We keep getting asked for 115 V at the workbench by plants that only have 480 V, 60 Hz three-wire bus duct overhead. I want a box that plugs onto the duct with a fused disconnect switch and a step-down transformer inside: 115 V within 5% at 15 A, single phase, all shift, in a dry and dusty hall at up to 40 °C. The duct is 227 mm high, with flanges 13 to 15 mm deep along its top and bottom edges. Its bars are 6.35 mm thick at 47.6 mm pitch, and it can feed 10 kA into a fault. The output leaves by half-inch conduit. The electrician picks which two phases it loads.

Fitters work off a lift, so keep it under 32 kg, and let them take their hands off before it's fixed. It must be earthed before it goes live, and once fixed it must hold four times its own weight. Over everything, with the door shut, stay within 620 mm along the duct, 340 mm high and 240 mm out from the duct's face. People switch it, and reset an overload, from the floor with a hookstick (12 mm hook) at no more than 100 N. They should see from down there whether the output is live. The door mustn't open when it's on, and it mustn't switch on with the door open. One padlock with an 8 mm shackle should keep it off and shut. Whoever changes a fuse must not be able to touch anything live.

Figure on 500 a year and about 700 dollars to build. We're an ordinary switchgear shop: assembly benches, presses, welding, machining, sheet metal and coil winding. We buy from moulders, foundries, platers, extruders, spring makers, powder coaters and the usual catalogues.

The designer's answer:

**What the duct and the floor ask**

The output is 115 × 15 = 1,725 W. With about 90 W of losses the input is 1,815 / 480 = 3.8 A, so the contacts carry little current. Their hard duties are the 10 kA fault and a slow hand on a long stick. At 28 kg the proof load is 4 × 28 × 9.81 = 1,100 N.

**An isolating transformer, laid in line with the switch**

An autotransformer would be lighter, but its output shares a winding with the phases. Earthing one side of the output would then connect a phase to earth. So the windings are separate, and the output neutral is bonded to the box.

I use standard EI 150 laminations stacked 100 mm, with 280 turns to 70. The tongue is 50 × 100 mm, so the flux density is 480 / (4.44 × 60 × 280 × 0.005) = 1.29 T. At 1.0 T the stack would be 129 mm, with 3.3 kg more iron and longer copper turns, which uses up most of the mass margin.

The core stands 125 mm deep and the switch mechanism needs 146 mm. One in front of the other makes 271 mm, over the 240 allowed. One above the other makes 150 + 189 mm plus walls and lids, over 340. So stabs, switch, transformer and output terminals follow each other along a box 552 × 226 × 168 mm.

**Hanging, earthing and plugging in**

Three hooks above carry the box while it slides home, and three plain arms guide it below. They are 3.04 mm steel, 35 mm wide, and reach 71 mm behind the box. The stabs reach 52 mm, so the arms lead by 19 mm. A hardened, serrated blade on the first hook is there to cut the duct's paint as soon as the box hangs, so that earth comes first.

A screw in each arm drives a jaw behind the flange. The jaw's slanted edge leaves 15.9 mm at its tip and 10.9 mm at its root, so it wedges on any flange from 13 to 15 mm and pulls the box tight.

Each stab is a phosphor bronze fork with two steel backing springs. It floats 0.5 mm each way on a brass bush, so the bars set its place and small pitch errors do not load the moulded block.

**A switch that ignores the speed of the hand**

Blades coupled straight to the handle would draw a long arc whenever someone pulls slowly. Instead the handle's fork pushes a lever over dead centre against a spring, and the spring throws three copper blades through 30 degrees. The spring shortens from 42 to 32 mm at dead centre. At 19.3 N/mm from a free length of 47 mm it then pushes with 290 N. Three notched steel plates per pole split the arc.

The switch sits ahead of the fuses, so they are dead at OFF. All three poles are switched and fused. Two feed the primary and the third ends on a spare terminal, so moving a lead changes the phase pair.

**Keeping door and handle honest**

A sprung latch bar sits 7 mm behind a catch. Its tail stands 1 mm from the handle's hub, so it cannot be drawn. Only at OFF does the tail meet a hole 9.5 mm deep, which lets the bar move its full 9 mm. With the door open, a pawl hooks the switch lever's pin, and the shut door lifts it off. A lug on the box passes through the door beside an ear on the handle. One padlock through their 9 mm holes locks both.

The line side stays live at OFF. It lies behind a moulded wall with narrow slits for the blades, and under a clear polycarbonate shield.

**Output within reach of a stick**

A bought 15 A breaker protects the output. A rocker on the cover, with two 15 mm eyes, moves its toggle and follows it on a trip. Two LED pilot lamps in the cover, wired in parallel, show that the output is live. Two bulb holders would have no room beside the breaker. The lamps' polycarbonate lenses stand 14 mm proud. A glass bulb would stand 22 mm proud, and a knock would drop glass on whoever holds the stick and leave live wires bare.

**Making 500 a year**

- **Enclosure, hangers, handle and frames:** laser-cut and bent from four gauges, 1.52 to 3.04 mm. The cost aim settles this, since dies for so many shapes would be spread over only 500 boxes a year. Bends need reliefs, and most holes stay well clear of them. The box is spot welded and powder coated with its earth points masked; mechanism parts are zinc plated.
- **Stab block and switch base:** moulded in BMC, because sleeves, barriers and pockets in one insulating piece justify a tool. Their walls have one degree of draft, and only the shield's two tapping screws thread into the plastic.
- **Contacts:** phosphor bronze strip bent at a radius of two thicknesses or more. Those of the switch and the fuses screw to copper straps of one pattern, used eleven times.
- **Link pins, post, hub and stab bushes:** turned from bar.
- **Coil:** wound on a tube, laced with the laminations and varnished. It builds to 23.9 mm in a 25 mm window.

Fuses, breaker, pilot lamps, hinges, clinch nuts, retaining rings and screws are catalogue items.

**Order of assembly**

Weld and coat the box. Fit the stab block, then hangers and clamps. Lower the transformer in by its eyes. Build the switch on the bench and screw it in through the open front. Add the output bracket, wiring, shield and fuses. Hang the door with handle and latch already on it, then fit the catch and the cover, wiring its lamps as it goes on.

**Check against the brief**

- **Along the duct, 620 mm:** met, 559 mm over the lids.
- **Height, 340 mm:** met, 265 mm with all clamp screws fully in and 303 mm with them backed off.
- **Out from the duct, 240 mm:** met, 208 mm to the handle's screw heads.
- **Mass, 32 kg:** met, 28 kg.
- **Hands off before fixing:** not shown yet. The hooks' turned-down ends stop the box sliding off, and an even share of its weight out there bends each foot at 92 × 63.4 / 46.2 = 126 MPa. But the weight hangs in front of the hooks, so the load from tilting must be added before release.
- **Earth before live:** to be tested. The blade reaches the duct before the stabs do, but it must cut the paint under the box's weight alone.
- **Four times the weight:** to be tested. If the three hooks share the load evenly, with 367 N each at the flange's outer edge, 15 mm from the foot, the foot bends at 367 × 16.5 / 46.2 = 131 MPa at the 5 mm hole beside its bend. The tilting load on the clamps comes on top and is still to be calculated.
- **115 V within 5%:** to be tested. Open circuit is 120 V; about 55 W of copper loss at 15 A takes 3.7 V, leaving 116 V.
- **All shift at 40 °C:** to be tested; the estimated winding rise is 103 K, against 125 K for class H.
- **Hookstick, 100 N:** to be tested. I estimate 52 to 77 N at the handle, depending on friction. The eyes, 18 mm on the handle and 15 mm on the rocker, pass the hook.
- **Output visible from the floor:** to be tested for brightness. A single lamp that failed would make a live output look dead, so there are two; both go dark only if both fail or a lead that they share comes loose.
- **Door interlocks and padlock:** met; when on, the latch can move 1 mm of the 7 it needs, and the 9 mm holes take the 8 mm shackle.
- **No touching live parts at a fuse change:** to be tested with a finger probe.
- **10 kA:** to be tested with the 6 A fuses; open for a fault ahead of them, as below.
- **Choice of phases, half-inch conduit:** met, with three fused poles for two leads and a 22.2 mm hole.
- **700 dollars:** not costed. Cut-and-bent sheet, standard laminations and repeated straps serve it.

The trade-offs that stay open:

- Stabs, line leads and switch lie ahead of the fuses, so those leads are kept short. Their 3.31 mm² of copper in PVC bears 10 kA for only (115 × 3.31 / 10,000)² = 0.0014 s. Either the duct's own protection cuts a fault sooner, which I must ask the buyer, or the leads must be thicker.
- Each clamp screw pulls its nut away from the arm, so the weld around the nut carries the clamping load. The tightening torque that its 1.5 mm fillet can bear has to be worked out.
- There are no gaskets. Lapped lips stop falling dirt, but fine dust gets in, so service in a dusty hall is to be tested.

design.py (build123d, millimetres) builds the pieces and their assembly, and ends with product, the parts list, where each made piece names the folder of its shop programs. Its other words: bodies: what moves as one, the first standing still; joins: how the copies of a body hold; joints: a tree, each at 0 in the pose drawn; after: joints that move first; stops: copies that meet at the end of a range; loops: pins that close a linkage; followers: pushed along until they touch; springs: their two ends; order: each copy with the way it comes from, and how far; show: about six seconds of the product at work; stands: false if it is held, hung or bolted down; mounted: what a wall, door or bench holds; along: threaded on before the wire is fixed; pushed: stays until it is moved on; part_of: the larger machine; seat: steadied by a rider; in_place: wound, tied or threaded where it sits; yearly: how many are made in a year; spec: the ratings, loads, sizes and flows of such a product; tools: tool points with their payload; harnesses: wires and cables with their ends, holds and runs, cut to length. Part 1 of 2:

FILE: design.py
"""Fused busway plug-in unit with a 480 V to 115 V, 15 A transformer."""
from itertools import accumulate
from math import atan2, cos, degrees, radians, sin

from build123d import *


# Places count from the outside of the back: x up from the middle, y along from the stab end, z toward the door.
WALL, LID, LINK, PLATE = 1.9, 1.52, 2.28, 3.04  # 14, 16, 13 and 11 gauge
M4, M5, M6, SNUG = 4.5, 5.5, 6.6, 5.2  # clearance holes
DRAFT, M4_CORED = 1, 4.7
LOCK = {4: 0.9, 5: 1.2, 6: 1.6}  # spring lock washers DIN 127, drawn flat and unsplit
CLINCH = 5.4  # hole for an M4 clinch nut

# Enclosure
HEIGHT, LENGTH, DEPTH = 226, 552, 168
INNER, FRONT = HEIGHT / 2 - WALL, DEPTH + LID
RIM, LIP, SEAM, LABEL_T = 18, 14, 280, 0.2
DOOR_GAP, COVER_GAP = 2, 5
RAIL_Y, TAB_Y, RAIL_NUT, EARTH_TAB = 298, 539, 96, (-20, 125)
TAB_NUT = INNER - RAIL_NUT
COVER_SCREWS = [(x, y) for y in (RAIL_Y, TAB_Y) for x in (-RAIL_NUT, RAIL_NUT)]
HINGES, HINGE_Z, LEAF = (60, 220), 151, 1.5
HINGE_DROP = DOOR_GAP + LID + LEAF
HINGE_HOLES = [(-12, -25), (12, -25)]
CONDUIT, CONDUIT_D = (522, 38), 22.2  # half-inch trade size
BOX_STUD, BOND_STUD, END_STUD, DOOR_STUD, COVER_STUD = (260, 145), (415, 160), (-80, 70), (-85, 75), (-70, 440)  # earth points
BOX_TIE, DOOR_TIE, TIE_H = (220, 145), (-85, 115), 4.6

# Hangers and clamps, for a duct 227 high with flanges 13 to 15 wide: it bears on the hooks with its bars in line with the stabs
HANGERS, HANGER_W = (91, 251, 527), 35
ARM, REACH, HOOK = 118, 71, 20
DUCT_PLAY, TEETH, BLADE_RIVETS = 1.5, 4, [(0, 47), (0, 60)]  # the first hook rides on the teeth of the earth blade
HOLE_PITCH, HANGER_SCREWS = 12.7, (71, 96.4)
HANGER_SEATS = [(rise - DUCT_PLAY, y, 1) for rise, y in zip((TEETH, 0, 0), HANGERS)] + [(0, y, -1) for y in HANGERS]
HANGER_HOLES = [(shift + side * x, y) for shift, y, side in HANGER_SEATS for x in HANGER_SCREWS]
JAW_W, JAW_L, JAW_H, JAW_RISE, JAW_AT = 25.4, 32, 29, 7.6, 33
JAW_SCREW, STAKED, WELD_NUT, PILOT = 30, 1, 5, 0.75
JAW_TRAVEL = JAW_SCREW - STAKED - LOCK[6] - JAW_RISE - PILOT
CLAMP_SPRING = {"wire": 0.7, "outer": 16, "fitted_length": round(JAW_RISE - LINK, 2)}

# Stabs, for bars 6.35 thick
STAB_Y, STAB_PITCH, STAB_W = 41, 47.6, 16
STABS = (-STAB_PITCH, 0, STAB_PITCH)
STAB_T, BACKING_T = 1.21, 0.76
ROOT, KNEE, PINCH, TIP = 8.3, 21, (3, 51), (8, 60)
RIVET_AT = 28
FLANGE, SPINE, BLOCK_SCREW = 7, 16, 91
BUSH_D, BUSH_NECK, BUSH_HEAD, FLOAT = 12, 8, 4, 1
BUSH_L = SPINE - FLANGE + 0.3  # longer than the floor is thick: metal clamps metal, and the stab floats
BUSH_Z = WALL + FLANGE + BUSH_L

# Main switch
SWITCH_Y, AXLE_Z, FLOOR_Z, FLOOR = 169, 76, 52, 8
POLES = (-40, 0, 40)
STRAP_W, STRAP_T, STRAP_PITCH, SUNK = 8, 4.76, 12, 1.5
STRAP_Z = FLOOR_Z - SUNK
STRAP_TOP = STRAP_Z + STRAP_T
JAW_R, EYE_R, THROW, LEAN = 55, 14, 30, 25  # the blades turn by THROW, the toggle lever by LEAN each side of dead centre
CLIP_T, HINGE_T = 0.61, 0.46
CONTACTS = [(-JAW_R, 12, CLIP_T), (0, 2 * EYE_R, HINGE_T)]  # line jaw and hinge clip: place, width, thickness
FUSE_D, FUSE_L, FUSE_RISE, CLIP_PITCH = 10.3, 38, 13, 28  # fuse 10x38
CLIPS = (2 * STRAP_PITCH, 2 * STRAP_PITCH + CLIP_PITCH)
FUSE_Y, FUSE_Z = sum(CLIPS) / 2, STRAP_TOP + FUSE_RISE
STRAPS = (-JAW_R - STRAP_PITCH, STRAP_PITCH, CLIPS[1] + STRAP_PITCH)
LINE_Y, LOAD_Y = SWITCH_Y + STRAPS[0] - STRAP_PITCH, SWITCH_Y + STRAPS[2] + STRAP_PITCH
CHUTE_Y, CHUTE_W, CHUTE_L, CHUTE_H, GROOVE, CHEEK = -60, 20, 26, 63, 3, 1.5
ARC_PLATES, PLATE_SLOT = (37, 44, 51), (13.4, 1.8)
BARRIER, SCREEN_Y, BASE_L = 5, -38, 178
SHIELD_T, SHIELD_SCREWS = 2, [(-60, -81), (60, -81)]
CRANK_X, CRANK_T, FRAME_X = 62.7, 6.35, 69.3
FRAME_FACE = FRAME_X + LINK
FIXING_X, FOOT_Y, LUG_Y = 83, 48, 80
HEX, JOURNAL, BAR_END, SHOULDER = 15.875, 9.4, 74, FRAME_X - 0.2
LEAD_IN = (11, 18.4, 6)  # cone at the crossbar's lower shoulder: two diameters and the length

# Toggle mechanism and pawl, in y and z on the upper frame
PIVOT, PAWL = Vector(0, 26), Vector(56, 84)
LEVER_X, LEVER_T, LEVER_R, PIN_R = 75.4, 4.76, 120, 78
HEEL_R, ANCHOR_R, SPLAY = 55, 104, 38  # the spring works between the lever's heel and the post
SHAFT_D, SHAFT_L, DRIVE_D, DRIVE_L, BEARING_D, BEARING_FLANGE = 7.938, 157, 9.525, 17, 12, 2
EYE_D, PIN_D, PIN_SPIGOT, PIN_GRIP, PIN_END = 6, 5.9, 4.9, 4.3, 2.5
RING_D, RING_W, WASHER = 5, 0.75, 1.6  # groove for a ring DIN 6799
POST_D, POST_HEAD, POST_STEP, POST_GRIP = 8, (12, 1.5), 0.3, 22.8
ROD_W, ROD_HEAD, SEAT_W, SEAT_H = 12.5, 8, 22, 9
LEVER_FACE, PAWL_X = LEVER_X + LEVER_T, FRAME_FACE + 0.2
ROD_X = LEVER_FACE + WASHER + 0.2 + LINK / 2
SHAFT_GRIP = LEVER_FACE + FRAME_FACE + BEARING_FLANGE + 0.3
HEEL, ANCHOR = PIVOT + Vector(0, HEEL_R).rotate(Axis.Z, SPLAY - LEAN), PIVOT + Vector(0, ANCHOR_R).rotate(Axis.Z, SPLAY)
ROD_L, ROD_WAY = (ANCHOR - HEEL).length, (ANCHOR - HEEL).normalized()
SPRING_ENDS = [(ROD_X, SWITCH_Y + p.X, p.Y) for p in (HEEL + ROD_WAY * ROD_HEAD, ANCHOR - ROD_WAY * SEAT_H)]
TOGGLE_SPRING = {"wire": 2.6, "outer": 18.5, "fitted_length": round(ROD_L - ROD_HEAD - SEAT_H, 2)}
PAWL_LIFT, PAWL_OVER, PAWL_STOP, PAWL_W = 20, 6, 14, 10
PAWL_PINS = [PAWL, PAWL - (0, PAWL_STOP)]
PAWL_SPRING = {"wire": 0.9, "outer": 11, "fitted_length": PAWL.Y - PAWL_W / 2 - FLOOR_Z}
PAWL_PEG, STRIKER = (PAWL_X + LINK / 2, LUG_Y), (75, 86.5)

# Handle and door interlock
HUB_D, HUB_L, BOSS_L, SPIGOT_D, SPIGOT_L, HUB_SCREWS = 37, 38, 23.5, 20.6, 2.3, [(0, -6), (0, 6)]
ACTUATOR_Z, HANDLE_Z = DEPTH - LINK - HUB_L - PLATE, DEPTH - LINK + 2 * SPIGOT_L + BOSS_L
HANDLE_R, SWING, FORK, FORK_W, PRONG, PRONG_L = 110, 45, 25, 57, 14, 99
HASP_R, HASP_ANGLE, HASP_W, HASP_Z, SHACKLE = 110.5, -30, 20, FRONT + 14, 9
LATCH_X, LATCH_Z, LATCH_TRAVEL, LATCH_BITE, GUIDE_L, CATCH_X = 24, 150, 9, 7, 63, 100
KNOB_X, KNOB_D, KNOB_L, KNOB_TAP = 45, 9.525, 34, 11
GATE_D, GATE_DEPTH, GATE_Z = 14, LATCH_TRAVEL + 0.5, LATCH_Z + 1.5 * LINK - DEPTH  # the hub's hole for the latch bar
GUIDE_SCREWS = [(KNOB_X, -13), (KNOB_X, 13)]
LATCH_SPRING = {"wire": 1, "outer": 13, "fitted_length": 30}
CATCH_SCREWS = [(189, 127), (207, 127)]

# Transformer: EI 150 laminations
CORE_Y, CORE_Z, EI, STACK = 346, 6, 150, 100
LIMB = EI / 6
CORE_BOLTS = [(x * LIMB, z * LIMB) for z in (0.5, 4.5) for x in (-2.5, 2.5)]
CORE_HOLE, SLEEVE_D, SLEEVE_BORE, SLEEVE_L = 7, 6.6, 6.1, STACK + 4  # the bolts are insulated, so that they close no turn through the frames
FOOT_X, FOOT_SPAN = 76, 133
CORE_FEET = [(x, CORE_Y + s * FOOT_SPAN / 2) for s in (-1, 1) for x in (-FOOT_X, FOOT_X)]
BOBBIN_Z, BOBBIN_L, MARGIN = CORE_Z + LIMB, 74.5, 8
BUILD = list(accumulate((0, 1.5, 10.5, 0.8, 10, 0.8)))  # from the bore outward: tube, primary, barrier, secondary, wrap

# Output side
DECK_Y, DECK_Z = 477, 102
DECK_FEET = [(x, y) for x in (-62, 62) for y in (-25, 25)]
BREAKER_X, BREAKER_L, BREAKER_SCREWS = 20, 66, [(0, -38), (0, 38)]
LAMP_X, LAMP_YS, LAMP_D, LAMP_TAIL = -24, (470, 504), 22, 21  # two pilot lamps in the cover
BOARD, BOARD_Y, BOARD_T, BOARD_SCREWS, LIVE_X, NEUTRAL_X = (62, 40, 3), 453, 5, [(42, -12), (42, 12)], 66, 87
DECK_SCREWS = [*[(BREAKER_X, y) for _, y in BREAKER_SCREWS], *[(x, BOARD_Y - DECK_Y + y) for x, y in BOARD_SCREWS]]
BOARD_HOLES = BOARD_SCREWS + [(x, n * STRAP_PITCH) for x in (LIVE_X, NEUTRAL_X) for n in (-1, 0, 1)]
OUTPUTS = [(x, BOARD_Y + y) for x in (LIVE_X, NEUTRAL_X) for y in (-STRAP_PITCH, 0)]
OUTPUT_Z = DECK_Z + BOARD_T + STRAP_T
TOGGLE_Z, TOGGLE_THROW, ROCKER_X, ROCKER_R, ROCK = 156, 22, 50, 30, 15
ROCKER_PLAY = 0.2  # the lock nut leaves the balanced rocker free: the breaker's toggle holds it, and carries it back on a trip

MID = ARM + JAW_RISE + LOCK[6] + 4  # the lower clamp screws' heads are the lowest points


def bent(plane, points, t, radius=None):
    """Section of a bent strip: the points follow one face, and the metal lies to their left."""
    points = [Vector(p) for p in points]
    radii = radius if isinstance(radius, list) else [radius or t] * (len(points) - 2)
    lefts = [Vector(a.Y - b.Y, b.X - a.X).normalized() for a, b in zip(points, points[1:])]
    with BuildSketch(plane) as section:
        with BuildLine():
            for depth in (0, t):
                here = points[0] + lefts[0] * depth
                for corner, r, a, b in zip(points[1:], radii, lefts, lefts[1:]):
                    reach = r + t if a.cross(b).Z > 0 else -r
                    centre = corner + (a + b) * reach / (1 + a.dot(b))
                    arc = [centre + way * (depth - reach) for way in (a, (a + b).normalized(), b)]
                    Line(here, arc[0])
                    here = ThreePointArc(*arc) @ 1
                Line(here, points[-1] + lefts[-1] * depth)
            for end in (0, -1):
                Line(points[end], points[end] + lefts[end] * t)
        make_face()
    return section.sketch


def channel(start, end, height):
    return [(start, height), (start, 0), (end, 0), (end, height)]


def both_legs(leg):
    return [(-x, z) for x, z in reversed(leg)] + leg


def holes(places, d, plane=Plane.XY, depth=LENGTH):
    with Locations(plane), Locations(*places):
        Hole(d / 2, depth)


def cored(places, d, z, depth):
    """Moulded holes that narrow from d at the face z."""
    with BuildSketch(Plane.XY.offset(z)) as pins, Locations(*places):
        Circle(d / 2)
    extrude(pins.sketch, depth, taper=DRAFT, mode=Mode.SUBTRACT)


def outline(*points):
    return Polygon(*points, align=None)


def make_box():
    half, relief = HEIGHT / 2, 2 * WALL + 1.5
    with BuildPart() as box:
        extrude(bent(Plane.XZ.offset(-LENGTH / 2), channel(-half, half, DEPTH), WALL), LENGTH / 2 - 3 * WALL, both=True)
        rims = channel(WALL, LENGTH - WALL, RIM)
        extrude(bent(Plane.YZ, rims, WALL), half - relief, both=True)
        for s in (-1, 1):
            side = Plane((s * half, 0, (DEPTH + relief) / 2), x_dir=(0, 1, 0), z_dir=(0, 0, s))
            extrude(bent(side, rims, WALL), (DEPTH - relief) / 2, both=True)
            with Locations((s * half, WALL, 0), (s * half, LENGTH - WALL, 0)):  # mitres
                Box(3 * RIM, 2 * WALL, 1, rotation=(0, s * 45, 0), mode=Mode.SUBTRACT)
        with Locations((0, STAB_Y)):  # window
            Box(158, 64, 2 * WALL, mode=Mode.SUBTRACT)
        holes(HANGER_HOLES, M5)
        holes([(-BLOCK_SCREW, STAB_Y), (BLOCK_SCREW, STAB_Y)], 4)
        holes([(s * FIXING_X, SWITCH_Y + y) for s in (-1, 1) for y in (-FOOT_Y, FOOT_Y)], 4)
        holes([(x, DECK_Y + y) for x, y in DECK_FEET], 4)
        holes(CORE_FEET, 8.7)
        with Locations((0, CORE_Y)), GridLocations(90, FOOT_SPAN, 2, 2):  # for a smaller transformer
            Hole(4)
        holes(CATCH_SCREWS, M4, Plane.YZ.offset(half), WALL)
        holes([CONDUIT], CONDUIT_D, Plane.YZ.offset(half), WALL)
        holes([(y + u, HINGE_Z + v) for y in HINGES for u, v in HINGE_HOLES], CLINCH, Plane.YZ.offset(-half), WALL)
        holes([BOX_STUD], 5, Plane.YZ.offset(-half), WALL)
        holes([BOND_STUD], 5, Plane.YZ.offset(half), WALL)
    return box.part


def make_end_wall():
    with BuildPart() as wall:
        with BuildSketch(Plane.XZ), Locations((0, DEPTH / 2)):
            RectangleRounded(HEIGHT - 1, DEPTH, 1)
        extrude(amount=WALL)
    return wall.part


def make_far_wall():
    with BuildPart() as wall:
        add(make_end_wall())
        holes([END_STUD], 5, Plane.XZ)
    return wall.part


def make_rail():
    with BuildPart() as rail:
        extrude(bent(Plane.XZ, channel(INNER, -INNER, -20), LINK), 11, both=True)
        holes([(-RAIL_NUT, 0), (RAIL_NUT, 0)], CLINCH)
    return rail.part


def make_wall_tab():
    with BuildPart() as tab:
        extrude(bent(Plane.XZ, [(TAB_NUT + 8, 0), (0, 0), (0, -24)], LINK), 7, both=True)
        holes([(TAB_NUT, 0)], CLINCH)
    return tab.part


def pan(gap, length):
    """A lid with lips that lap the top, the bottom and the end wall at y = 0."""
    half, end = HEIGHT / 2 + gap + LID, -DOOR_GAP - LID
    with BuildPart() as lid:
        extrude(bent(Plane.XZ.offset(-length), channel(half, -half, -LIP), LID), length - end - 3 * LID, dir=(0, -1, 0))
        extrude(bent(Plane.YZ, [(LIP, 0), (end, 0), (end, -LIP)], LID), half - 3 * LID, both=True)
        with BuildSketch(Plane.XY.offset(-LIP)):  # the lips run on to close the corners
            with Locations((0, end + LID / 2)):
                Rectangle(2 * (half - LID - 0.5), LID)
            with Locations((0, end + LIP / 2)), GridLocations(2 * half - LID, 0, 2, 1):
                Rectangle(LID, LIP)
        extrude(amount=LIP - 2.5 * LID)
    return lid.part


def make_door():
    with BuildPart() as door:
        add(pan(DOOR_GAP, SEAM - 1))
        holes([(0, SWITCH_Y)], SPIGOT_D + 0.4)
        holes([(LATCH_X + x, SWITCH_Y + y) for x, y in GUIDE_SCREWS], M4)
        holes([DOOR_STUD], 5)
        with BuildSketch(), Locations((0, SWITCH_Y)):  # slots for the latch knob and the lock lug
            with Locations((LATCH_X + KNOB_X - LATCH_TRAVEL / 2, 0)):
                SlotCenterToCenter(LATCH_TRAVEL, KNOB_D + 2)
            with PolarLocations(HASP_R + 2.5, 1, HASP_ANGLE):
                RectangleRounded(8, HASP_W + 7, 1)
        extrude(amount=-LID, mode=Mode.SUBTRACT)
    return door.part


def make_cover():
    with BuildPart() as cover:
        with Locations(Location((0, LENGTH), 180)):
            add(pan(COVER_GAP, LENGTH - SEAM))
        holes(COVER_SCREWS, M5)
        holes([(LAMP_X, y) for y in LAMP_YS], LAMP_D + 0.3)
        holes([(ROCKER_X, DECK_Y), (ROCKER_X + ROCKER_R, DECK_Y)], M6)
        holes([COVER_STUD], 5)
        with Locations((BREAKER_X, DECK_Y)):
            Box(10, 28, 2 * LID, mode=Mode.SUBTRACT)
    return cover.part


def make_label():
    with BuildPart() as label:
        with BuildSketch(Plane.XZ):
            RectangleRounded(72, 24, 2)
        extrude(amount=LABEL_T)
    return label.part


def make_pad():
    with BuildPart() as pad:
        with BuildSketch(), Locations((sum(HANGER_SCREWS) / 2, 0)):
            RectangleRounded(45, HANGER_W + 3, 1)
        extrude(amount=PLATE)
        holes([(x, 0) for x in HANGER_SCREWS], M5)
    return pad.part


def clamp_openings(play=0):
    holes([(0, JAW_AT)], 8 + play, Plane.YZ)
    with Locations((ARM, 0, JAW_AT)), GridLocations(0, JAW_W - LINK, 1, 2):
        Box(4 * PLATE, PLATE + play, JAW_L + 0.6 + play, mode=Mode.SUBTRACT)


def hanger(steps, tip):
    """An angle with a row of tapped holes in its foot, and slots for the clamp jaw in its arm."""
    row = [(HANGER_SCREWS[0] + n * HOLE_PITCH, 0) for n in steps]
    with BuildPart() as angle:
        extrude(bent(Plane.XZ, [(row[0][0] - HOLE_PITCH / 2, PLATE), (ARM, PLATE), (ARM, REACH), *tip], PLATE), HANGER_W / 2, both=True)
        holes(row, 5, depth=2 * PLATE)
        clamp_openings()
    return angle.part


def make_hook_hanger():
    with BuildPart() as hook:
        add(hanger((-2, -1, 0, 2, 3), [(ARM - HOOK, REACH)]))
        holes(BLADE_RIVETS, 3.2, Plane.YZ)
        with Locations((HANGER_SCREWS[0] - 2.5 * HOLE_PITCH, -HANGER_W / 2)):  # notch
            Box(26, 10, 4 * PLATE, mode=Mode.SUBTRACT)
    return hook.part


def make_guide_hanger():
    return hanger((-1, 0, 1, 2), [])


def make_earth_blade():
    """Its teeth cut through the duct's paint as soon as the unit hangs, before the stabs touch."""
    face, edge, middle, count, pitch = ARM - PLATE, -HANGER_W / 2, 37, 22, 2.5
    with BuildPart() as blade:
        extrude(bent(Plane.XY.offset(middle), [(face - TEETH, edge), (face, edge), (face, -edge)], BACKING_T, 1.2), count * pitch / 2, both=True)
        with BuildSketch(Plane.XZ), Locations((face - TEETH, middle)), GridLocations(0, pitch, 1, count):
            outline((0, -1), (1, 0), (0, 1))
        extrude(amount=HANGER_W, mode=Mode.SUBTRACT)
        clamp_openings(play=0.4)
        holes(BLADE_RIVETS, 3.2, Plane.YZ)
    return blade.part


def make_clamp_jaw():
    half = JAW_L / 2
    with BuildPart() as jaw:
        extrude(bent(Plane.YZ, channel(JAW_W / 2, -JAW_W / 2, -JAW_H), LINK), half + 2, both=True)
        with BuildSketch(Plane.XZ):  # shoulders, and the edge that wedges behind the duct's flange
            Rectangle(2 * JAW_L, 2 * JAW_RISE)
            outline((half, 0), (-half, 0), (-half, -10), (5 - half, -JAW_H), (half, -JAW_H))
        extrude(amount=JAW_W, both=True, mode=Mode.INTERSECT)
        Hole(M6 / 2)
    return jaw.part


def make_stab_block():
    with BuildPart() as block:  # z = 0 is the parting face and the floor of the sleeves
        with BuildSketch():
            RectangleRounded(198, 70, 4)
        extrude(amount=FLANGE, taper=DRAFT)
        with BuildSketch():
            RectangleRounded(171, 39, 4)
        extrude(amount=FLANGE - SPINE, taper=DRAFT)
        with BuildSketch(Plane.XY.offset(FLANGE)):  # pockets that lengthen the creepage
            with GridLocations(STAB_PITCH, 0, 2, 1):
                RectangleRounded(15, 31, 1.5)
            with GridLocations(146, 0, 2, 1):
                RectangleRounded(18, 31, 1.5)
        extrude(amount=-12, taper=DRAFT, mode=Mode.SUBTRACT)
        with BuildSketch(Plane.XY.offset(FLANGE)), GridLocations(STAB_PITCH, 0, 3, 1):
            RectangleRounded(27, 26, 1.5)
        extrude(amount=-4, taper=DRAFT, mode=Mode.SUBTRACT)
        with BuildSketch(), GridLocations(STAB_PITCH, 0, 3, 1):  # sleeves
            RectangleRounded(23.4, 21.6, 1.5)
        extrude(amount=24, taper=DRAFT)
        with BuildSketch(Plane.XY.offset(24)), GridLocations(STAB_PITCH, 0, 3, 1):
            Rectangle(2 * (ROOT + BACKING_T) + FLOAT + 0.8, STAB_W + 1.2)
        extrude(amount=-24, taper=DRAFT, mode=Mode.SUBTRACT)
        cored([(x, 0) for x in STABS], BUSH_NECK + FLOAT + 0.3, FLANGE - SPINE, SPINE - FLANGE)
        cored([(-BLOCK_SCREW, 0), (BLOCK_SCREW, 0)], M4_CORED, FLANGE, -FLANGE)
    return block.part


def make_stab_jaw():
    with BuildPart() as jaw:
        extrude(bent(Plane.XZ, both_legs([(ROOT, 0), (ROOT, KNEE), PINCH, TIP]), STAB_T, 2 * STAB_T), STAB_W / 2, both=True)
        Hole(CLINCH / 2, STAB_T)
        for s in (-1, 1):
            leaf = Plane((s * leaf_face(RIVET_AT), 0, RIVET_AT), z_dir=(s * (PINCH[1] - KNEE), 0, ROOT - PINCH[0]))
            holes([(0, 0)], 3.8, leaf, 2)
    return jaw.part


def leaf_face(z):
    return ROOT - (ROOT - PINCH[0]) * (z - KNEE) / (PINCH[1] - KNEE)


def make_backing_spring():
    lip, preload = PINCH[1] - 1.5, 0.2
    with BuildPart() as spring:
        extrude(bent(Plane.XZ, [(leaf_face(lip) - preload, lip), (ROOT, lip), (ROOT, 4)], BACKING_T, 1.2), STAB_W / 2, both=True)
        holes([(0, RIVET_AT)], 3.2, Plane.YZ)
    return spring.part


def make_stab_bush():
    with BuildPart() as bush:
        with BuildSketch():
            Circle(BUSH_D / 2)
        extrude(amount=-BUSH_HEAD)
        with BuildSketch():
            Circle(BUSH_NECK / 2)
        extrude(amount=BUSH_L)
        Hole(M4 / 2)
    return bush.part


def make_switch_frame():
    x, ledge = FIXING_X - FRAME_X, FLOOR_Z - FLOOR
    foot, top = WALL + 3 * LINK, ledge - 3 * LINK
    with BuildPart() as frame:
        with BuildSketch(Plane.YZ):
            outline(*both_legs([(LUG_Y + 9, foot), (LUG_Y + 9, top), (LUG_Y - 11.5, top), (LUG_Y - 11.5, 90), (75, 100), (75, 113), (69, 119)]))
            with Locations(PIVOT):  # the slot's ends stop the lever
                add(arc_slot(PIN_R, 2 * LEAN, DRIVE_D), mode=Mode.SUBTRACT)
        extrude(amount=LINK)
        extrude(bent(Plane.XZ, [(0, foot), (0, WALL), (x + 8, WALL)], LINK), FOOT_Y + 8, both=True)
        for y in (-LUG_Y, LUG_Y):
            extrude(bent(Plane.XZ.offset(y), [(x + 8, ledge), (0, ledge), (0, top)], LINK), 9, both=True)
        holes([(x, -FOOT_Y), (x, FOOT_Y)], M4)
        holes([(x, -LUG_Y), (x, LUG_Y)], CLINCH)
        holes([(0, AXLE_Z)], JOURNAL + 0.25, Plane.YZ)
        holes([PIVOT], BEARING_D, Plane.YZ)
        holes([ANCHOR], POST_D + 0.1, Plane.YZ)
        holes(PAWL_PINS, PIN_SPIGOT + 0.1, Plane.YZ)
    return frame.part


def arc_slot(radius, angle, pin):
    """A slot about a pivot in which a pin travels through this angle."""
    span = angle - degrees(1 / radius)
    with BuildSketch() as slot:
        with BuildLine(mode=Mode.PRIVATE):
            path = CenterArc((0, 0), radius, 90 - span / 2, span)
        SlotArc(path, pin + 1)
    return slot.sketch


def make_switch_base():
    poles = [(x, 0) for x in POLES]
    with BuildPart() as base:  # z = 0 is the top of the floor
        with BuildSketch(Plane.XY.offset(-FLOOR)):
            RectangleRounded(2 * FRAME_X - 0.6, BASE_L, 4)
            with GridLocations(0, 2 * LUG_Y, 1, 2):
                SlotCenterToCenter(2 * FIXING_X, 18)
        extrude(amount=FLOOR, taper=DRAFT)
        for end, height in ((87, 32), (SCREEN_Y + BARRIER, CHUTE_H)):  # barriers between the poles
            with BuildSketch(), Locations((0, -87)), GridLocations(POLES[2], 0, 4, 1):
                Rectangle(BARRIER, end + 87, align=(Align.CENTER, Align.MIN))
            extrude(amount=height, taper=DRAFT)
        with BuildSketch(), Locations((0, SCREEN_Y)):  # wall that shuts the line jaws off from the fuses
            Rectangle(3 * POLES[2], BARRIER)
        extrude(amount=CHUTE_H, taper=DRAFT)
        with BuildSketch(Plane.XZ.offset(-SCREEN_Y)), Locations(*poles):  # slits for the blades
            outline(*both_legs([(2.2, 14), (3.1, CHUTE_H + 1)]))
        extrude(amount=BARRIER, both=True, mode=Mode.SUBTRACT)
        for places, radius, height in ((SHIELD_SCREWS, 6.5, CHUTE_H), ([PAWL_PEG], 4, 8)):
            with BuildSketch(), Locations(*places):
                Circle(radius)
            extrude(amount=height, taper=DRAFT)
        with BuildSketch(Plane.YZ):  # room for the crossbar
            outline(*both_legs([(10, 13.5), (11, 33)]))
        extrude(amount=FRAME_X, both=True, mode=Mode.SUBTRACT)
        with BuildSketch(), Locations(*poles), Locations(*[(0, y) for y in STRAPS]):
            Rectangle(STRAP_W + 0.3, 3 * STRAP_PITCH + 0.5)
        extrude(amount=-SUNK, mode=Mode.SUBTRACT)
        for y, width, t in CONTACTS:  # room for the contacts and for the screws that draw them up to the straps
            with Locations(*poles), Locations((0, y)):
                Box(16, width + 0.5, 2 * (SUNK + t + 0.3), mode=Mode.SUBTRACT)
            cored([(x, y) for x in POLES], 9.5, 0, -FLOOR)
        with Locations(*poles), Locations((0, CHUTE_Y)), GridLocations(CHUTE_W + CHEEK, 0, 2, 1):
            Box(CHEEK + 0.3, CHUTE_L + 0.4, 2 * GROOVE, mode=Mode.SUBTRACT)
        cored([(x, y + n * STRAP_PITCH) for x in POLES for y in STRAPS for n in (-1, 0, 1)], M4_CORED, 0, -FLOOR)
        cored(GridLocations(2 * FIXING_X, 2 * LUG_Y, 2, 2).locations, M4_CORED, 0, -FLOOR)
        cored(SHIELD_SCREWS, 3.6, CHUTE_H, -14)
    return base.part


def make_strap():
    with BuildPart() as strap:
        with BuildSketch():
            RectangleRounded(STRAP_W, 3 * STRAP_PITCH, 1)
        extrude(amount=STRAP_T)
        with GridLocations(0, STRAP_PITCH, 1, 3):
            Hole(2)
    return strap.part


def contact(leg, width, t):
    """A clip that grips the blade; its floor, at z = 0, is screwed to the underside of a strap."""
    with BuildPart() as clip:
        extrude(bent(Plane.XZ, both_legs([(7.6, -t), *leg]), t, 2 * t), width / 2, both=True)
        Hole(M4 / 2, 1)
    return clip.part


def make_line_jaw():
    x, z = LINK / 2 + CLIP_T, AXLE_Z - STRAP_Z
    return contact([(x, z - 5), (x, z), (x + 1.8, z + 3.5)], *CONTACTS[0][1:])


def make_hinge_clip():
    x, z = LINK / 2 + HINGE_T, AXLE_Z - STRAP_Z
    with BuildPart() as clip:
        add(contact([(x, z - 13), (x, z + EYE_R), (x + 1.5, z + EYE_R + 3)], *CONTACTS[1][1:]))
        holes([(0, z)], 20, Plane.YZ)
        with BuildSketch(), Locations((0, EYE_R)):  # clears the strap's screw
            SlotCenterToCenter(2 * (EYE_R - STRAP_PITCH), M4, rotation=90)
        extrude(amount=-HINGE_T, mode=Mode.SUBTRACT)
    return clip.part


def make_switch_blade():
    with BuildPart() as blade:
        with BuildSketch():
            Circle(EYE_R)
            RectangleRounded(JAW_R + 6, 12, 2, align=(Align.MAX, Align.CENTER))
            RegularPolygon(HEX / 2 + 0.1, 6, major_radius=False, mode=Mode.SUBTRACT)
        extrude(amount=LINK / 2, both=True)
    return blade.part


def make_crossbar():
    small, large, length = LEAD_IN
    with BuildPart() as bar:
        with BuildSketch():
            RegularPolygon(HEX / 2, 6, major_radius=False)
        extrude(amount=SHOULDER, both=True)
        with BuildSketch(Plane.XZ), Locations((0, -SHOULDER)):  # the cone centres each blade as the bar goes in
            outline((0, 0), (small / 2, 0), (large / 2, length), (large / 2, 2 * SHOULDER), (0, 2 * SHOULDER))
        revolve(axis=Axis.Z, mode=Mode.INTERSECT)
        Cylinder(JOURNAL / 2, 2 * BAR_END)
        ends = bar.edges().sort_by(Axis.Z)
        chamfer([ends[0], ends[-1]], 1)
    return bar.part


def make_crank():  # the drive pin runs free between the horns until the lever is 11 degrees past dead centre
    pin = PIVOT + Vector(0, PIN_R).rotate(Axis.Z, -LEAN) - (0, AXLE_Z)
    horn, heel = degrees(atan2(pin.X, pin.Y)) - THROW / 2 + 0.5, FLOOR_Z - AXLE_Z
    foot = [Vector(x, heel).rotate(Axis.Z, THROW / 2) for x in (10, 24)]  # it lands flat on the base's floor
    flank = [Vector(DRIVE_D / 2 + x, r).rotate(Axis.Z, -horn) for x, r in ((7, 43), (0, 43), (0, 20))]
    with BuildPart() as crank:
        with BuildSketch():
            outline(*both_legs([(p.X, p.Y) for p in foot + flank]))
            Circle(18)
            RegularPolygon(HEX / 2 + 0.1, 6, major_radius=False, rotation=-THROW / 2, mode=Mode.SUBTRACT)
        extrude(amount=CRANK_T)
    return crank.part


def make_toggle_lever():
    heel = Vector(0, HEEL_R).rotate(Axis.Z, SPLAY)
    with BuildPart() as lever:
        with BuildSketch():
            Circle(12)
            outline(*both_legs([(11, 0), (10, PIN_R + 4), (5, PIN_R + 18)]))
            RectangleRounded(10, LEVER_R, 1.5, align=(Align.CENTER, Align.MIN))
            SlotCenterPoint(heel / 2, heel, 14)
        extrude(amount=LEVER_T)
        Hole(4)
        holes([(0, PIN_R)], 9.6)
        holes([heel], PIN_SPIGOT + 0.1)
    return lever.part


def ring_groove(z):
    with BuildSketch(Plane.XY.offset(z)) as ring:
        Circle(RING_D)
        Circle(RING_D / 2, mode=Mode.SUBTRACT)
    extrude(ring.sketch, RING_W, mode=Mode.SUBTRACT)


def make_lever_shaft():  # it runs in both frames, so that the lever cannot cock
    with BuildPart() as shaft:
        add(turned((SHAFT_D, 0, SHAFT_L)))
        ring_groove(SHAFT_GRIP)
    return shaft.part


def make_drive_pin():
    return turned((DRIVE_D, 0, DRIVE_L))


def make_link_pin():
    with BuildPart() as pin:
        add(turned((PIN_SPIGOT, -LINK, 0), (PIN_D, 0, PIN_GRIP + PIN_END)))
        ring_groove(PIN_GRIP)
    return pin.part


def make_post():
    head, height = POST_HEAD
    with BuildPart() as post:
        add(turned((head, -LINK - height, -LINK), (POST_D, -LINK, POST_STEP), (PIN_D, POST_STEP, POST_GRIP + PIN_END)))
        ring_groove(POST_GRIP)
    return post.part


def make_spring_rod():
    shortest = ANCHOR_R - HEEL_R
    with BuildPart() as rod:
        with BuildSketch():
            RectangleRounded(2 * ROD_HEAD, 20, 1)
            RectangleRounded(ROD_L + 8, ROD_W, 4, align=(Align.MIN, Align.CENTER))
            with Locations(((shortest + ROD_L) / 2, 0)):  # slides on the post
                SlotCenterToCenter(ROD_L - shortest + 2, EYE_D + 0.3, mode=Mode.SUBTRACT)
        extrude(amount=LINK / 2, both=True)
        Hole(EYE_D / 2)
    return rod.part


def make_spring_seat():  # it rocks on the post and guides the rod
    half, tip = SEAT_W / 2, 5.5
    with BuildPart() as seat:
        extrude(bent(Plane.XZ, [(tip, half), (-SEAT_H, half), (-SEAT_H, -half), (tip, -half)], LINK), 11, both=True)
        Box(3 * SEAT_H, ROD_W + 0.4, LINK + 0.8, mode=Mode.SUBTRACT)
        Hole(EYE_D / 2)
    return seat.part


def make_pawl():  # it hooks over the drive pin at OFF until the shut door lifts it
    hook = [(0, 7), (-20, 13), (-33, 13), (-41, 7), (-33, -1), (-31.7, -1), (-31.7, 7.2), (-20, 7.2), (-18, -2), (0, -7)]
    swing, middle = PAWL_LIFT + PAWL_OVER, 180 - (PAWL_LIFT - PAWL_OVER) / 2
    with BuildPart() as pawl:
        with BuildSketch():
            Circle(9)
            Polygon(*hook, rotation=-LEAN - PAWL_LIFT, align=None)
            RectangleRounded(39, PAWL_W, 1, align=(Align.MIN, Align.CENTER))
            with Locations((LUG_Y - PAWL.X, -PAWL_W / 2)):  # tongue in the spring
                RectangleRounded(6, 10, 2)
            add(arc_slot(PAWL_STOP, swing, PIN_D + 8), rotation=middle)
            add(arc_slot(PAWL_STOP, swing, PIN_D), rotation=middle, mode=Mode.SUBTRACT)
        extrude(amount=LINK)
        Hole(EYE_D / 2)
    return pawl.part


def make_pawl_striker():
    with BuildPart() as striker:
        extrude(bent(Plane.YZ, [(0, PAWL.Y + PAWL_W / 2 - DEPTH), (0, 0), (-24, 0)], LINK), 11, both=True)
    return striker.part


def make_fuse_clip():
    wrap = radians(22)
    belly = (FUSE_D / 2 + CLIP_T) / cos(wrap)
    neck, rise = belly - 3.8 * sin(wrap), 3.8 * cos(wrap)
    leg = [(6.4, 0), (neck, FUSE_RISE - rise), (belly, FUSE_RISE), (neck, FUSE_RISE + rise), (neck + 1.8, FUSE_RISE + rise + 3)]
    radii = [2 * CLIP_T, 2 * CLIP_T, FUSE_D / 2, 2 * CLIP_T]
    stop = (FUSE_L + 1.6 - CLIP_PITCH) / 2 + CLIP_T
    with BuildPart() as clip:
        extrude(bent(Plane.XZ, both_legs(leg), CLIP_T, radii[::-1] + radii), 4, both=True)
        extrude(bent(Plane.YZ, [(0, 0), (stop, 0), (stop, FUSE_RISE + 2)], CLIP_T, 2 * CLIP_T), 3, both=True)
        Hole(M4 / 2, 1)
    return clip.part


def make_arc_plate():
    with BuildPart() as plate:
        with BuildSketch():
            Rectangle(CHUTE_W, CHUTE_L - 2)
            Rectangle(POLES[2] - 4.5, 12)  # the tabs reach the barriers, so the cheeks cannot slip off
            Polygon(*both_legs([(2, -4), (5, CHUTE_L / 2)]), align=None, mode=Mode.SUBTRACT)
        extrude(amount=LID / 2, both=True)
    return plate.part


def make_chute_cheek():
    with BuildPart() as cheek:
        with BuildSketch():
            with Locations((0, (CHUTE_H - GROOVE) / 2)):
                Rectangle(CHUTE_L, CHUTE_H + GROOVE)
            with Locations(*[(0, y) for y in ARC_PLATES]):
                RectangleRounded(*PLATE_SLOT, 0.8, mode=Mode.SUBTRACT)
        extrude(amount=CHEEK / 2, both=True)
    return cheek.part


def make_line_shield():
    edge, width, side = -BASE_L / 2 - 1, 41, INNER - 2
    with BuildPart() as shield:
        with BuildSketch():  # lid over the stabs and the chutes
            outline(*both_legs([(side, 6 - SWITCH_Y), (side, edge - 6), (side - width - 2, edge - 6), (side - width - 2, SCREEN_Y + BARRIER)]))
        extrude(amount=SHIELD_T)
        skirt = [(edge, WALL + 3 - FLOOR_Z - CHUTE_H), (edge, SHIELD_T), (edge - 6, SHIELD_T)]
        for x in (-side, side - width):  # skirts shut the bays beside the switch
            extrude(bent(Plane.YZ.offset(x), skirt, SHIELD_T), width, dir=(1, 0, 0))
        holes(SHIELD_SCREWS, M4)
    return shield.part


def hub(length):
    with BuildPart() as part:
        add(turned((HUB_D, -length, 0), (SPIGOT_D, 0, SPIGOT_L)))
        holes(HUB_SCREWS, SNUG)
    return part.part


def make_hub():  # it blocks the latch bar, whose tail finds the hole only at OFF
    with BuildPart() as part:
        add(hub(HUB_L))
        holes([(0, GATE_Z)], GATE_D, Plane.YZ.offset(HUB_D / 2), GATE_DEPTH)
    return part.part


def make_handle_boss():
    return hub(BOSS_L)


def make_handle():
    ear, tab = Rot(0, 0, HASP_ANGLE - SWING), HASP_R - 2.5
    with BuildPart() as handle:
        with BuildSketch():
            Circle(HUB_D / 2)
            Rectangle(24, 2 * HANDLE_R)
            with Locations(ear):
                outline((40, -HASP_W / 2), (tab - 10, -15), (tab - 10, HASP_W / 2))
            with GridLocations(0, 2 * HANDLE_R, 1, 2):  # eyes for a hookstick or chains
                Circle(15)
                Circle(9, mode=Mode.SUBTRACT)
        extrude(amount=PLATE)
        drop = HASP_Z - HANDLE_Z  # the ear turns down beside the lock lug
        extrude(bent(Plane(ear * Plane.XZ.location), [(tab, drop - 9), (tab, PLATE), (tab - 10, PLATE)], PLATE), HASP_W / 2, both=True)
        holes([(0, drop)], SHACKLE, Plane(ear * Plane.YZ.location))
        holes(HUB_SCREWS, SNUG, Plane.XY.rotated((0, 0, -SWING)))
    return handle.part


def make_actuator():  # the fork pushes the lever's flanks, and is wide enough to let it fly from dead centre to its stop
    with BuildPart() as actuator:
        with BuildSketch():
            Circle(HUB_D / 2)
            Rectangle(PRONG_L, PRONG, rotation=FORK, align=Align.MIN)
            outline((0, 0), (2 * PRONG_L, 0), Vector(2 * PRONG_L, 0).rotate(Axis.Z, FORK + 1))
            mirror(about=Plane.XZ)
            Circle(PRONG_L, mode=Mode.INTERSECT)
            with Locations((PRONG_L, 0)):
                RectangleRounded(82, FORK_W, 8, mode=Mode.SUBTRACT)
        extrude(amount=PLATE)
        holes(HUB_SCREWS, 5, Plane.XY.rotated((0, 0, -SWING)))
    return actuator.part


def make_stop_channel():  # stiffens the door at the hub; its legs stop the actuator at OFF and ON
    half, prong = 17, radians(SWING + FORK)
    leg = (PRONG + half * sin(prong)) / cos(prong) + LINK
    with BuildPart() as stop:
        extrude(bent(Plane.YZ, channel(leg, -leg, ACTUATOR_Z - DEPTH - 1), LINK), half, both=True)
        Hole(SPIGOT_D / 2 + 0.4)
    return stop.part


def make_lock_lug():  # it stands on the box, so that one padlock holds the handle at OFF and the door shut
    out, along = (Vector(way).rotate(Axis.Z, HASP_ANGLE) for way in ((1, 0), (0, 1)))
    middle = out * (HASP_R + LINK)
    knee = middle + along * (INNER - middle.X) / along.X
    with BuildPart() as lug:
        extrude(bent(Plane.XY.offset(DEPTH - 16), [middle - along * HASP_W / 2, knee, knee + (0, 24)], LINK), 14, both=True)
        tongue = Plane(out * HASP_R, x_dir=along, z_dir=out)
        with BuildSketch(tongue), Locations((0, HASP_Z + 9)):
            RectangleRounded(HASP_W, 40, 3, align=(Align.CENTER, Align.MAX))
        extrude(amount=LINK)
        holes([(0, HASP_Z)], SHACKLE, tongue)
    return lug.part


def make_latch_guide():
    with BuildPart() as guide:
        extrude(bent(Plane.XZ, channel(GUIDE_L, 0, -24), LINK), 20, both=True)
        for x, width in ((0, 10.5), (GUIDE_L, 16.5)):
            with Locations((x, 0, LATCH_Z + LINK / 2 - DEPTH)):
                Box(2 * LINK, width, LINK + 0.5, mode=Mode.SUBTRACT)
        with BuildSketch(), Locations((KNOB_X - LATCH_TRAVEL / 2, 0)):  # its ends stop the knob
            SlotOverall(LATCH_TRAVEL + KNOB_D, KNOB_D + 1)
        extrude(amount=-LINK, mode=Mode.SUBTRACT)
        holes(GUIDE_SCREWS, CLINCH)
    return guide.part


def make_latch_bar():
    tip = CATCH_X - 1 - LATCH_X
    with BuildPart() as bar:
        with BuildSketch(), Locations((tip, 0)):
            for start, width in ((HUB_D / 2 + 1 - LATCH_X, 10), (LINK + LATCH_SPRING["fitted_length"], 16)):
                Rectangle(tip - start, width, align=(Align.MAX, Align.CENTER))
        extrude(amount=LINK)
        holes([(KNOB_X, 0)], M4)
    return bar.part


def make_latch_knob():
    with BuildPart() as knob:
        add(turned((KNOB_D, 0, KNOB_L)))
        Hole(2, KNOB_TAP)
        Hole(1.65, KNOB_TAP + 3)
    return knob.part


def make_catch():
    y, hook, tip = SWITCH_Y - LINK / 2, LATCH_Z + LINK + 0.8, CATCH_X - 1 - LATCH_BITE
    end, low = CATCH_SCREWS[1][0] + 9, CATCH_SCREWS[1][1] - 9
    with BuildPart() as catch:
        extrude(bent(Plane.XY.offset(DEPTH - 16), [(CATCH_X, y), (INNER, y), (INNER, end)], LINK), 15, both=True)
        with Locations((INNER, end, low)):
            Box(LINK, 36, 30, align=(Align.MAX, Align.MAX, Align.MIN))
        with BuildSketch(Plane.XZ.offset(-y)):  # tooth with a ramp that pushes the bar back
            outline((CATCH_X, hook), (CATCH_X, DEPTH - 1), (tip, hook + 0.5), (tip, hook))
        extrude(amount=-LINK)
        holes(CATCH_SCREWS, CLINCH, Plane.YZ)
    return catch.part


def make_core():
    with BuildPart() as core:  # E and I sheets are laced into the coil from alternate ends, so that their joints overlap
        with BuildSketch(Plane.XZ), Locations((0, 2.5 * LIMB)):
            Rectangle(EI, 5 * LIMB)
            with GridLocations(3 * LIMB, 0, 2, 1):
                Rectangle(LIMB, 3 * LIMB, mode=Mode.SUBTRACT)
        extrude(amount=STACK / 2, both=True)
        holes(CORE_BOLTS, CORE_HOLE, Plane.XZ)
    return core.part


def coil_layer(n, margin=0):
    """One layer of the concentric coil, which ends a margin short of each end of the tube."""
    with BuildPart() as ring:
        with BuildSketch(Plane.XY.offset(margin)):
            for out, mode in ((BUILD[n + 1], Mode.ADD), (BUILD[n], Mode.SUBTRACT)):
                RectangleRounded(2 * (LIMB + out) + 0.6, STACK + 2 * out + 0.6, out + 0.5, mode=mode)
        extrude(amount=BOBBIN_L - 2 * margin)
    return ring.part


def make_coil_tube():
    return coil_layer(0)


def make_primary_winding():
    return coil_layer(1, MARGIN)  # in both windings the paper between the layers runs on through the margins


def make_coil_barrier():
    return coil_layer(2)


def make_secondary_winding():
    return coil_layer(3, MARGIN)


def make_coil_wrap():
    return coil_layer(4)


def make_core_frame():
    foot = WALL - CORE_Z
    with BuildPart() as frame:
        extrude(bent(Plane.YZ, [(STACK / 2, 5 * LIMB), (STACK / 2, foot), (FOOT_SPAN / 2 + 10, foot)], LINK), FOOT_X + 10, both=True)
        with BuildSketch(Plane.XZ), Locations((0, 2.5 * LIMB)):
            RectangleRounded(4 * LIMB + 6, 3 * LIMB + 6, 3)
        extrude(amount=-STACK, mode=Mode.SUBTRACT)
        with BuildSketch(Plane.XZ.offset(-STACK / 2)), Locations((0, 5 * LIMB + 8)):  # lifting eye
            Circle(14)
            Circle(7, mode=Mode.SUBTRACT)
        extrude(amount=-LINK)
        holes(CORE_BOLTS, CORE_HOLE, Plane.XZ)
        holes([(-FOOT_X, FOOT_SPAN / 2), (FOOT_X, FOOT_SPAN / 2)], 7)
    return frame.part


def make_output_bracket():
    with BuildPart() as bracket:
        extrude(bent(Plane.XZ, both_legs([(52, -LID), (52, WALL - DECK_Z), (70, WALL - DECK_Z)]), LID), 44, both=True)
        holes(DECK_FEET, M5)
        holes(DECK_SCREWS, 3.3)
    return bracket.part


def make_terminal_board():
    with BuildPart() as board:
        with BuildSketch(), Locations((LIVE_X, 0)):
            RectangleRounded(*BOARD)
        extrude(amount=BOARD_T)
        holes(BOARD_HOLES, M4)
    return board.part


def make_rocker_plate():
    with BuildPart() as plate:
        with BuildSketch(), Locations((ROCKER_R / 2, 0)):
            RectangleRounded(ROCKER_R + 24, 50, 3)
        extrude(amount=PLATE)
        holes([(0, 0), (ROCKER_R, 0)], 6)
    return plate.part


def make_rocker():
    rise = radians(30)
    with BuildPart() as rocker:
        extrude(bent(Plane.YZ, both_legs([(35, 0), (35 + 40 * cos(rise), 40 * sin(rise))]), PLATE), 12, both=True)
        with BuildSketch():
            RectangleRounded(80, 32, 3)
            with Locations((-40, 0)):  # fork
                SlotOverall(44, 12.2, mode=Mode.SUBTRACT)
            add(arc_slot(ROCKER_R, 2 * ROCK, 6), rotation=-90, mode=Mode.SUBTRACT)  # stops
        extrude(amount=PLATE)
        Hole(3.15)
        for s in (-1, 1):  # eyes
            holes([(0, s * 27)], 15, Plane(Location((0, s * 35, 0), (s * degrees(rise), 0, 0))), 2 * PLATE)
    return rocker.part


# Springs and bought parts

def turned(*steps, bore=0):
    """A round part from steps of (diameter, from z, to z)."""
    with BuildPart() as part:
        for d, start, end in steps:
            with Locations((0, 0, (start + end) / 2)):
                Cylinder(d / 2, end - start)
        if bore:
            Hole(bore / 2)
    return part.part


def coil_spring(wire, outer, fitted_length):
    return turned((outer, 0, fitted_length), bore=outer - 2 * wire)


def make_toggle_spring():
    return coil_spring(**TOGGLE_SPRING)


def make_pawl_spring():
    return coil_spring(**PAWL_SPRING)


def make_clamp_spring():  # it holds the jaw against its screw's head
    return coil_spring(**CLAMP_SPRING)


def make_latch_spring():
    return coil_spring(**LATCH_SPRING)


def make_pan_screw(d, length):
    head, height = {4: (8, 3.1), 4.2: (8, 3.5), 5: (9.5, 3.7)}[d]
    with BuildPart() as screw:
        add(turned((d, -length, 0), (head, 0, height)))
        fillet(screw.edges().sort_by(Axis.Z)[-1], height / 2)
    return screw.part


def make_hexagon(d, height, length=0):
    """A bolt, or without a length a nut."""
    with BuildPart() as part:
        with BuildSketch():
            RegularPolygon({4: 7, 5: 8, 6: 10}[d] / 2, 6, major_radius=False)
        extrude(amount=height)
        add(turned((d, -length, height)), mode=Mode.ADD if length else Mode.SUBTRACT)
    return part.part


def make_clamp_screw():  # its last thread is staked after fitting, so that it cannot leave its nut
    with BuildPart() as screw:
        add(turned((11.8, 0, LOCK[6])))
        with Locations((0, 0, LOCK[6])):
            add(make_hexagon(6, 4, JAW_SCREW))
        with Locations((0, 0, LOCK[6] + 4)):
            Box(1.6, 12, 3.6, mode=Mode.SUBTRACT)
    return screw.part


def make_wire_clamp():
    with BuildPart() as screw:
        Box(9, 9, 1.2, align=(Align.CENTER, Align.CENTER, Align.MIN))
        with Locations((0, 0, 1.2)):
            add(make_pan_screw(4, 8))
    return screw.part


def make_retaining_ring():
    with BuildPart() as ring:
        add(turned((11, 0, RING_W - 0.05), bore=RING_D))
        Box(6, 4.2, 2, align=(Align.MIN, Align.CENTER, Align.CENTER), mode=Mode.SUBTRACT)
    return ring.part


def make_wave_washer():  # three waves, drawn 0.2 into the boss that they press
    t, height = 0.3, 2 * SPIGOT_L - LINK - LID + 0.2
    with BuildPart() as wave:
        for angle in range(0, 121, 15):
            with BuildSketch(Plane.XZ.rotated((0, 0, angle))), Locations((12, (height - (height - t) * cos(radians(3 * angle))) / 2)):
                Rectangle(3, t)
        loft()
    with BuildPart() as washer, PolarLocations(0, 3):
        add(wave.part)
    return washer.part


def make_weld_nut():
    with BuildPart() as nut:
        add(make_hexagon(6, WELD_NUT))
        add(turned((7.9, -PILOT, 0), bore=6))
    return nut.part


def make_tie_mount():
    with BuildPart() as mount:
        for width, height in ((19, 1.6), (9, TIE_H)):
            Box(width, width, height, align=(Align.CENTER, Align.CENTER, Align.MIN))
        with Locations((0, 0, 2.5)):
            Box(9, 4, 1.8, mode=Mode.SUBTRACT)
    return mount.part


def make_rivet(grip):
    with BuildPart() as rivet:
        add(turned((5.2, 0, 1.8), (3, -grip, 0), (5.2, -grip - 1.8, -grip)))
        ends = rivet.edges().sort_by(Axis.Z)
        fillet([ends[0], ends[-1]], 1.5)
    return rivet.part


def make_box_leaf():
    with BuildPart() as leaf:
        with Locations((HINGE_DROP / 2, 0, -18)):
            Box(HINGE_DROP, 40, 28)
        with Locations((HINGE_DROP / 2, 0, -3)):
            Box(HINGE_DROP, 19.6, 4)
        add(turned((7, -9.8, 9.8), (3.9, -20, 20)), rotation=(90, 0, 0))
        holes(HINGE_HOLES, M4, Plane.YZ)
    return leaf.part


def make_door_leaf():
    with BuildPart() as leaf:
        with Locations((LEAF / 2, 0, 8)):
            Box(LEAF, 40, 16)
        Cylinder(3.5, 40, rotation=(90, 0, 0))
        Box(9, 20, 9, mode=Mode.SUBTRACT)
        holes([(0, 0)], 4, Plane.XZ)
    return leaf.part


def make_breaker():
    with BuildPart() as breaker:
        for length, height in ((BREAKER_L, 62), (86, BOARD_T)):
            Box(25, length, height, align=(Align.CENTER, Align.CENTER, Align.MIN))
        holes(BREAKER_SCREWS, M4)
        with BuildSketch(Plane.YZ), Locations((0, TOGGLE_Z - DECK_Z)):  # the toggle's room
            Circle(6.1)
            for lean in (-TOGGLE_THROW, 0, TOGGLE_THROW):
                Rectangle(6, 20, rotation=lean, align=(Align.CENTER, Align.MIN))
        extrude(amount=3.6, both=True, mode=Mode.SUBTRACT)
    return breaker.part


def make_breaker_toggle():
    with BuildPart() as toggle:
        with BuildSketch(Plane.YZ):
            Circle(6)
            RectangleRounded(6, 28, 2, align=(Align.CENTER, Align.MIN))
        extrude(amount=3.5, both=True)
    return toggle.part


def at(x=0, y=0, z=0):
    """A place in the box, facing the door."""
    return Pos(-z, y, MID + x) * Rot(0, -90, 0)


def on_switch(x, y, z):
    return at(x, SWITCH_Y + y, z)


def on_frame(x, place, lean=0):
    return on_switch(x, place.X, place.Y) * Plane.YZ.location * Rot(0, 0, -lean)


def on_axle(x, lean):
    return on_frame(x, Vector(0, AXLE_Z), lean)


def on_handle(z):
    return on_switch(0, 0, z)


FLIP, UPWARD, DOWNWARD = Rot(180, 0, 0), Rot(0, 90, 0), Rot(0, -90, 0)
# Three hooks above and three guides below, whose screws earth the box on bare seats
HANGER_PLACES = [at(shift, y) * FLIP * Rot(0, 0, 90 - 90 * side) for shift, y, side in HANGER_SEATS]
CLAMP_PLACES = [place * Pos(ARM + JAW_RISE, 0, JAW_AT) * UPWARD * Rot(0, 0, 180) for place in HANGER_PLACES]
# Two tabs take the cover's screws; the third, with a bare top, takes the outgoing earth wire
TAB_PLACES = [at(-INNER, TAB_Y, DEPTH), at(INNER, TAB_Y, DEPTH) * Rot(0, 0, 180), at(EARTH_TAB[0], LENGTH - WALL, EARTH_TAB[1]) * Rot(0, 0, -90)]

EARTH_STUDS = [("Box-1", at(-HEIGHT / 2, *BOX_STUD) * UPWARD, WALL), ("Box-1", at(HEIGHT / 2, *BOND_STUD) * DOWNWARD, WALL),
               ("Far wall-1", at(END_STUD[0], LENGTH, END_STUD[1]) * Rot(90, 0, 0), WALL),
               ("Door-1", at(*DOOR_STUD, FRONT) * FLIP, LID), ("Cover-1", at(*COVER_STUD, FRONT) * FLIP, LID)]
CLINCH_NUTS = [*[("Rail-1", at(x, y, DEPTH - LINK) * FLIP) for x, y in COVER_SCREWS[:2]],
               *[(f"Wall tab-{n}", place * Pos(TAB_NUT, 0, -LINK) * FLIP) for n, place in enumerate(TAB_PLACES, 1)],
               *[("Box-1", at(-INNER, y + u, HINGE_Z + v) * UPWARD) for y in HINGES for u, v in HINGE_HOLES],
               *[(f"Switch frame-{n}", on_switch(s * FIXING_X, y, FLOOR_Z - FLOOR - LINK) * FLIP) for n, s in ((1, 1), (2, -1)) for y in (-LUG_Y, LUG_Y)],
               *[("Latch guide-1", on_switch(LATCH_X + x, y, DEPTH - LINK) * FLIP) for x, y in GUIDE_SCREWS],
               *[("Catch-1", at(INNER - LINK, y, z) * DOWNWARD) for y, z in CATCH_SCREWS]]

if __name__ == "__main__":
    tab, pad, hook, guide, clamp_jaw = make_wall_tab(), make_pad(), make_hook_hanger(), make_guide_hanger(), make_clamp_jaw()
    stab_jaw, backing, bush, rivet = make_stab_jaw(), make_backing_spring(), make_stab_bush(), make_rivet(2 * (ROOT + BACKING_T))
    frame, strap, line_jaw, hinge_clip, blade = make_switch_frame(), make_strap(), make_line_jaw(), make_hinge_clip(), make_switch_blade()
    fuse_clip, arc_plate, chute_cheek, link_pin, ring = make_fuse_clip(), make_arc_plate(), make_chute_cheek(), make_link_pin(), make_retaining_ring()
    core_frame, box_leaf, door_leaf, wire_clamp, blade_rivet = make_core_frame(), make_box_leaf(), make_door_leaf(), make_wire_clamp(), make_rivet(PLATE + BACKING_T)
    m4 = {length: make_pan_screw(4, length) for length in (6, 8, 12, 16, 20)}
    m6 = {length: make_hexagon(6, 4, length) for length in (10, 120)}
    nut = {d: make_hexagon(d, height) for d, height in ((4, 3.2), (5, 4.7), (6, 5.2))}
    cap = {length: turned((d, -length, 0), (1.5 * d + 1, 0, d)) for d, length in ((4, 8), (5, 80))}
    bearing = turned((BEARING_D + 0.04, -6, 0), (16, 0, BEARING_FLANGE), bore=8)
    m5, tapping, stud = make_pan_screw(5, 10), make_pan_screw(4.2, 13), turned((5, 0, 12))
    clinch4, clinch6 = turned((CLINCH, -0.9, 0), (7.9, 0, 2), bore=4), turned((8.7, -0.9, 0), (11, 0, 4), bore=6)
    lock = {d: turned((outer, 0, LOCK[d]), bore=d + 0.1) for d, outer in ((4, 7.6), (5, 9.2), (6, 11.8))}
    washer6, hub_nut = turned((12, 0, WASHER), bore=6.4), make_hexagon(5, 6.2)
    clamp_screw, weld_nut, tie_mount, clamp_spring = make_clamp_screw(), make_weld_nut(), make_tie_mount(), make_clamp_spring()
    fuse = turned((FUSE_D, -FUSE_L / 2, -9.5), (10, -9.5, 9.5), (FUSE_D, 9.5, FUSE_L / 2))
    sleeve = turned((SLEEVE_D, -SLEEVE_L / 2, SLEEVE_L / 2), bore=SLEEVE_BORE)
    pilot_lamp = turned((29, 0, 3), (24, 3, 14), (LAMP_D, -15, 0), (LAMP_TAIL, -42, -15))
    lamp_nut = turned((28, 0, 5), bore=LAMP_D)

    stabs = [at(x, STAB_Y, WALL + FLANGE) * FLIP for x in STABS]
    hanger_screws = [at(x, y, WALL) for x, y in HANGER_HOLES]
    clips = [on_switch(x, y, STRAP_TOP) * Rot(0, 0, turn) for x in POLES for y, turn in zip(CLIPS, (180, 0))]
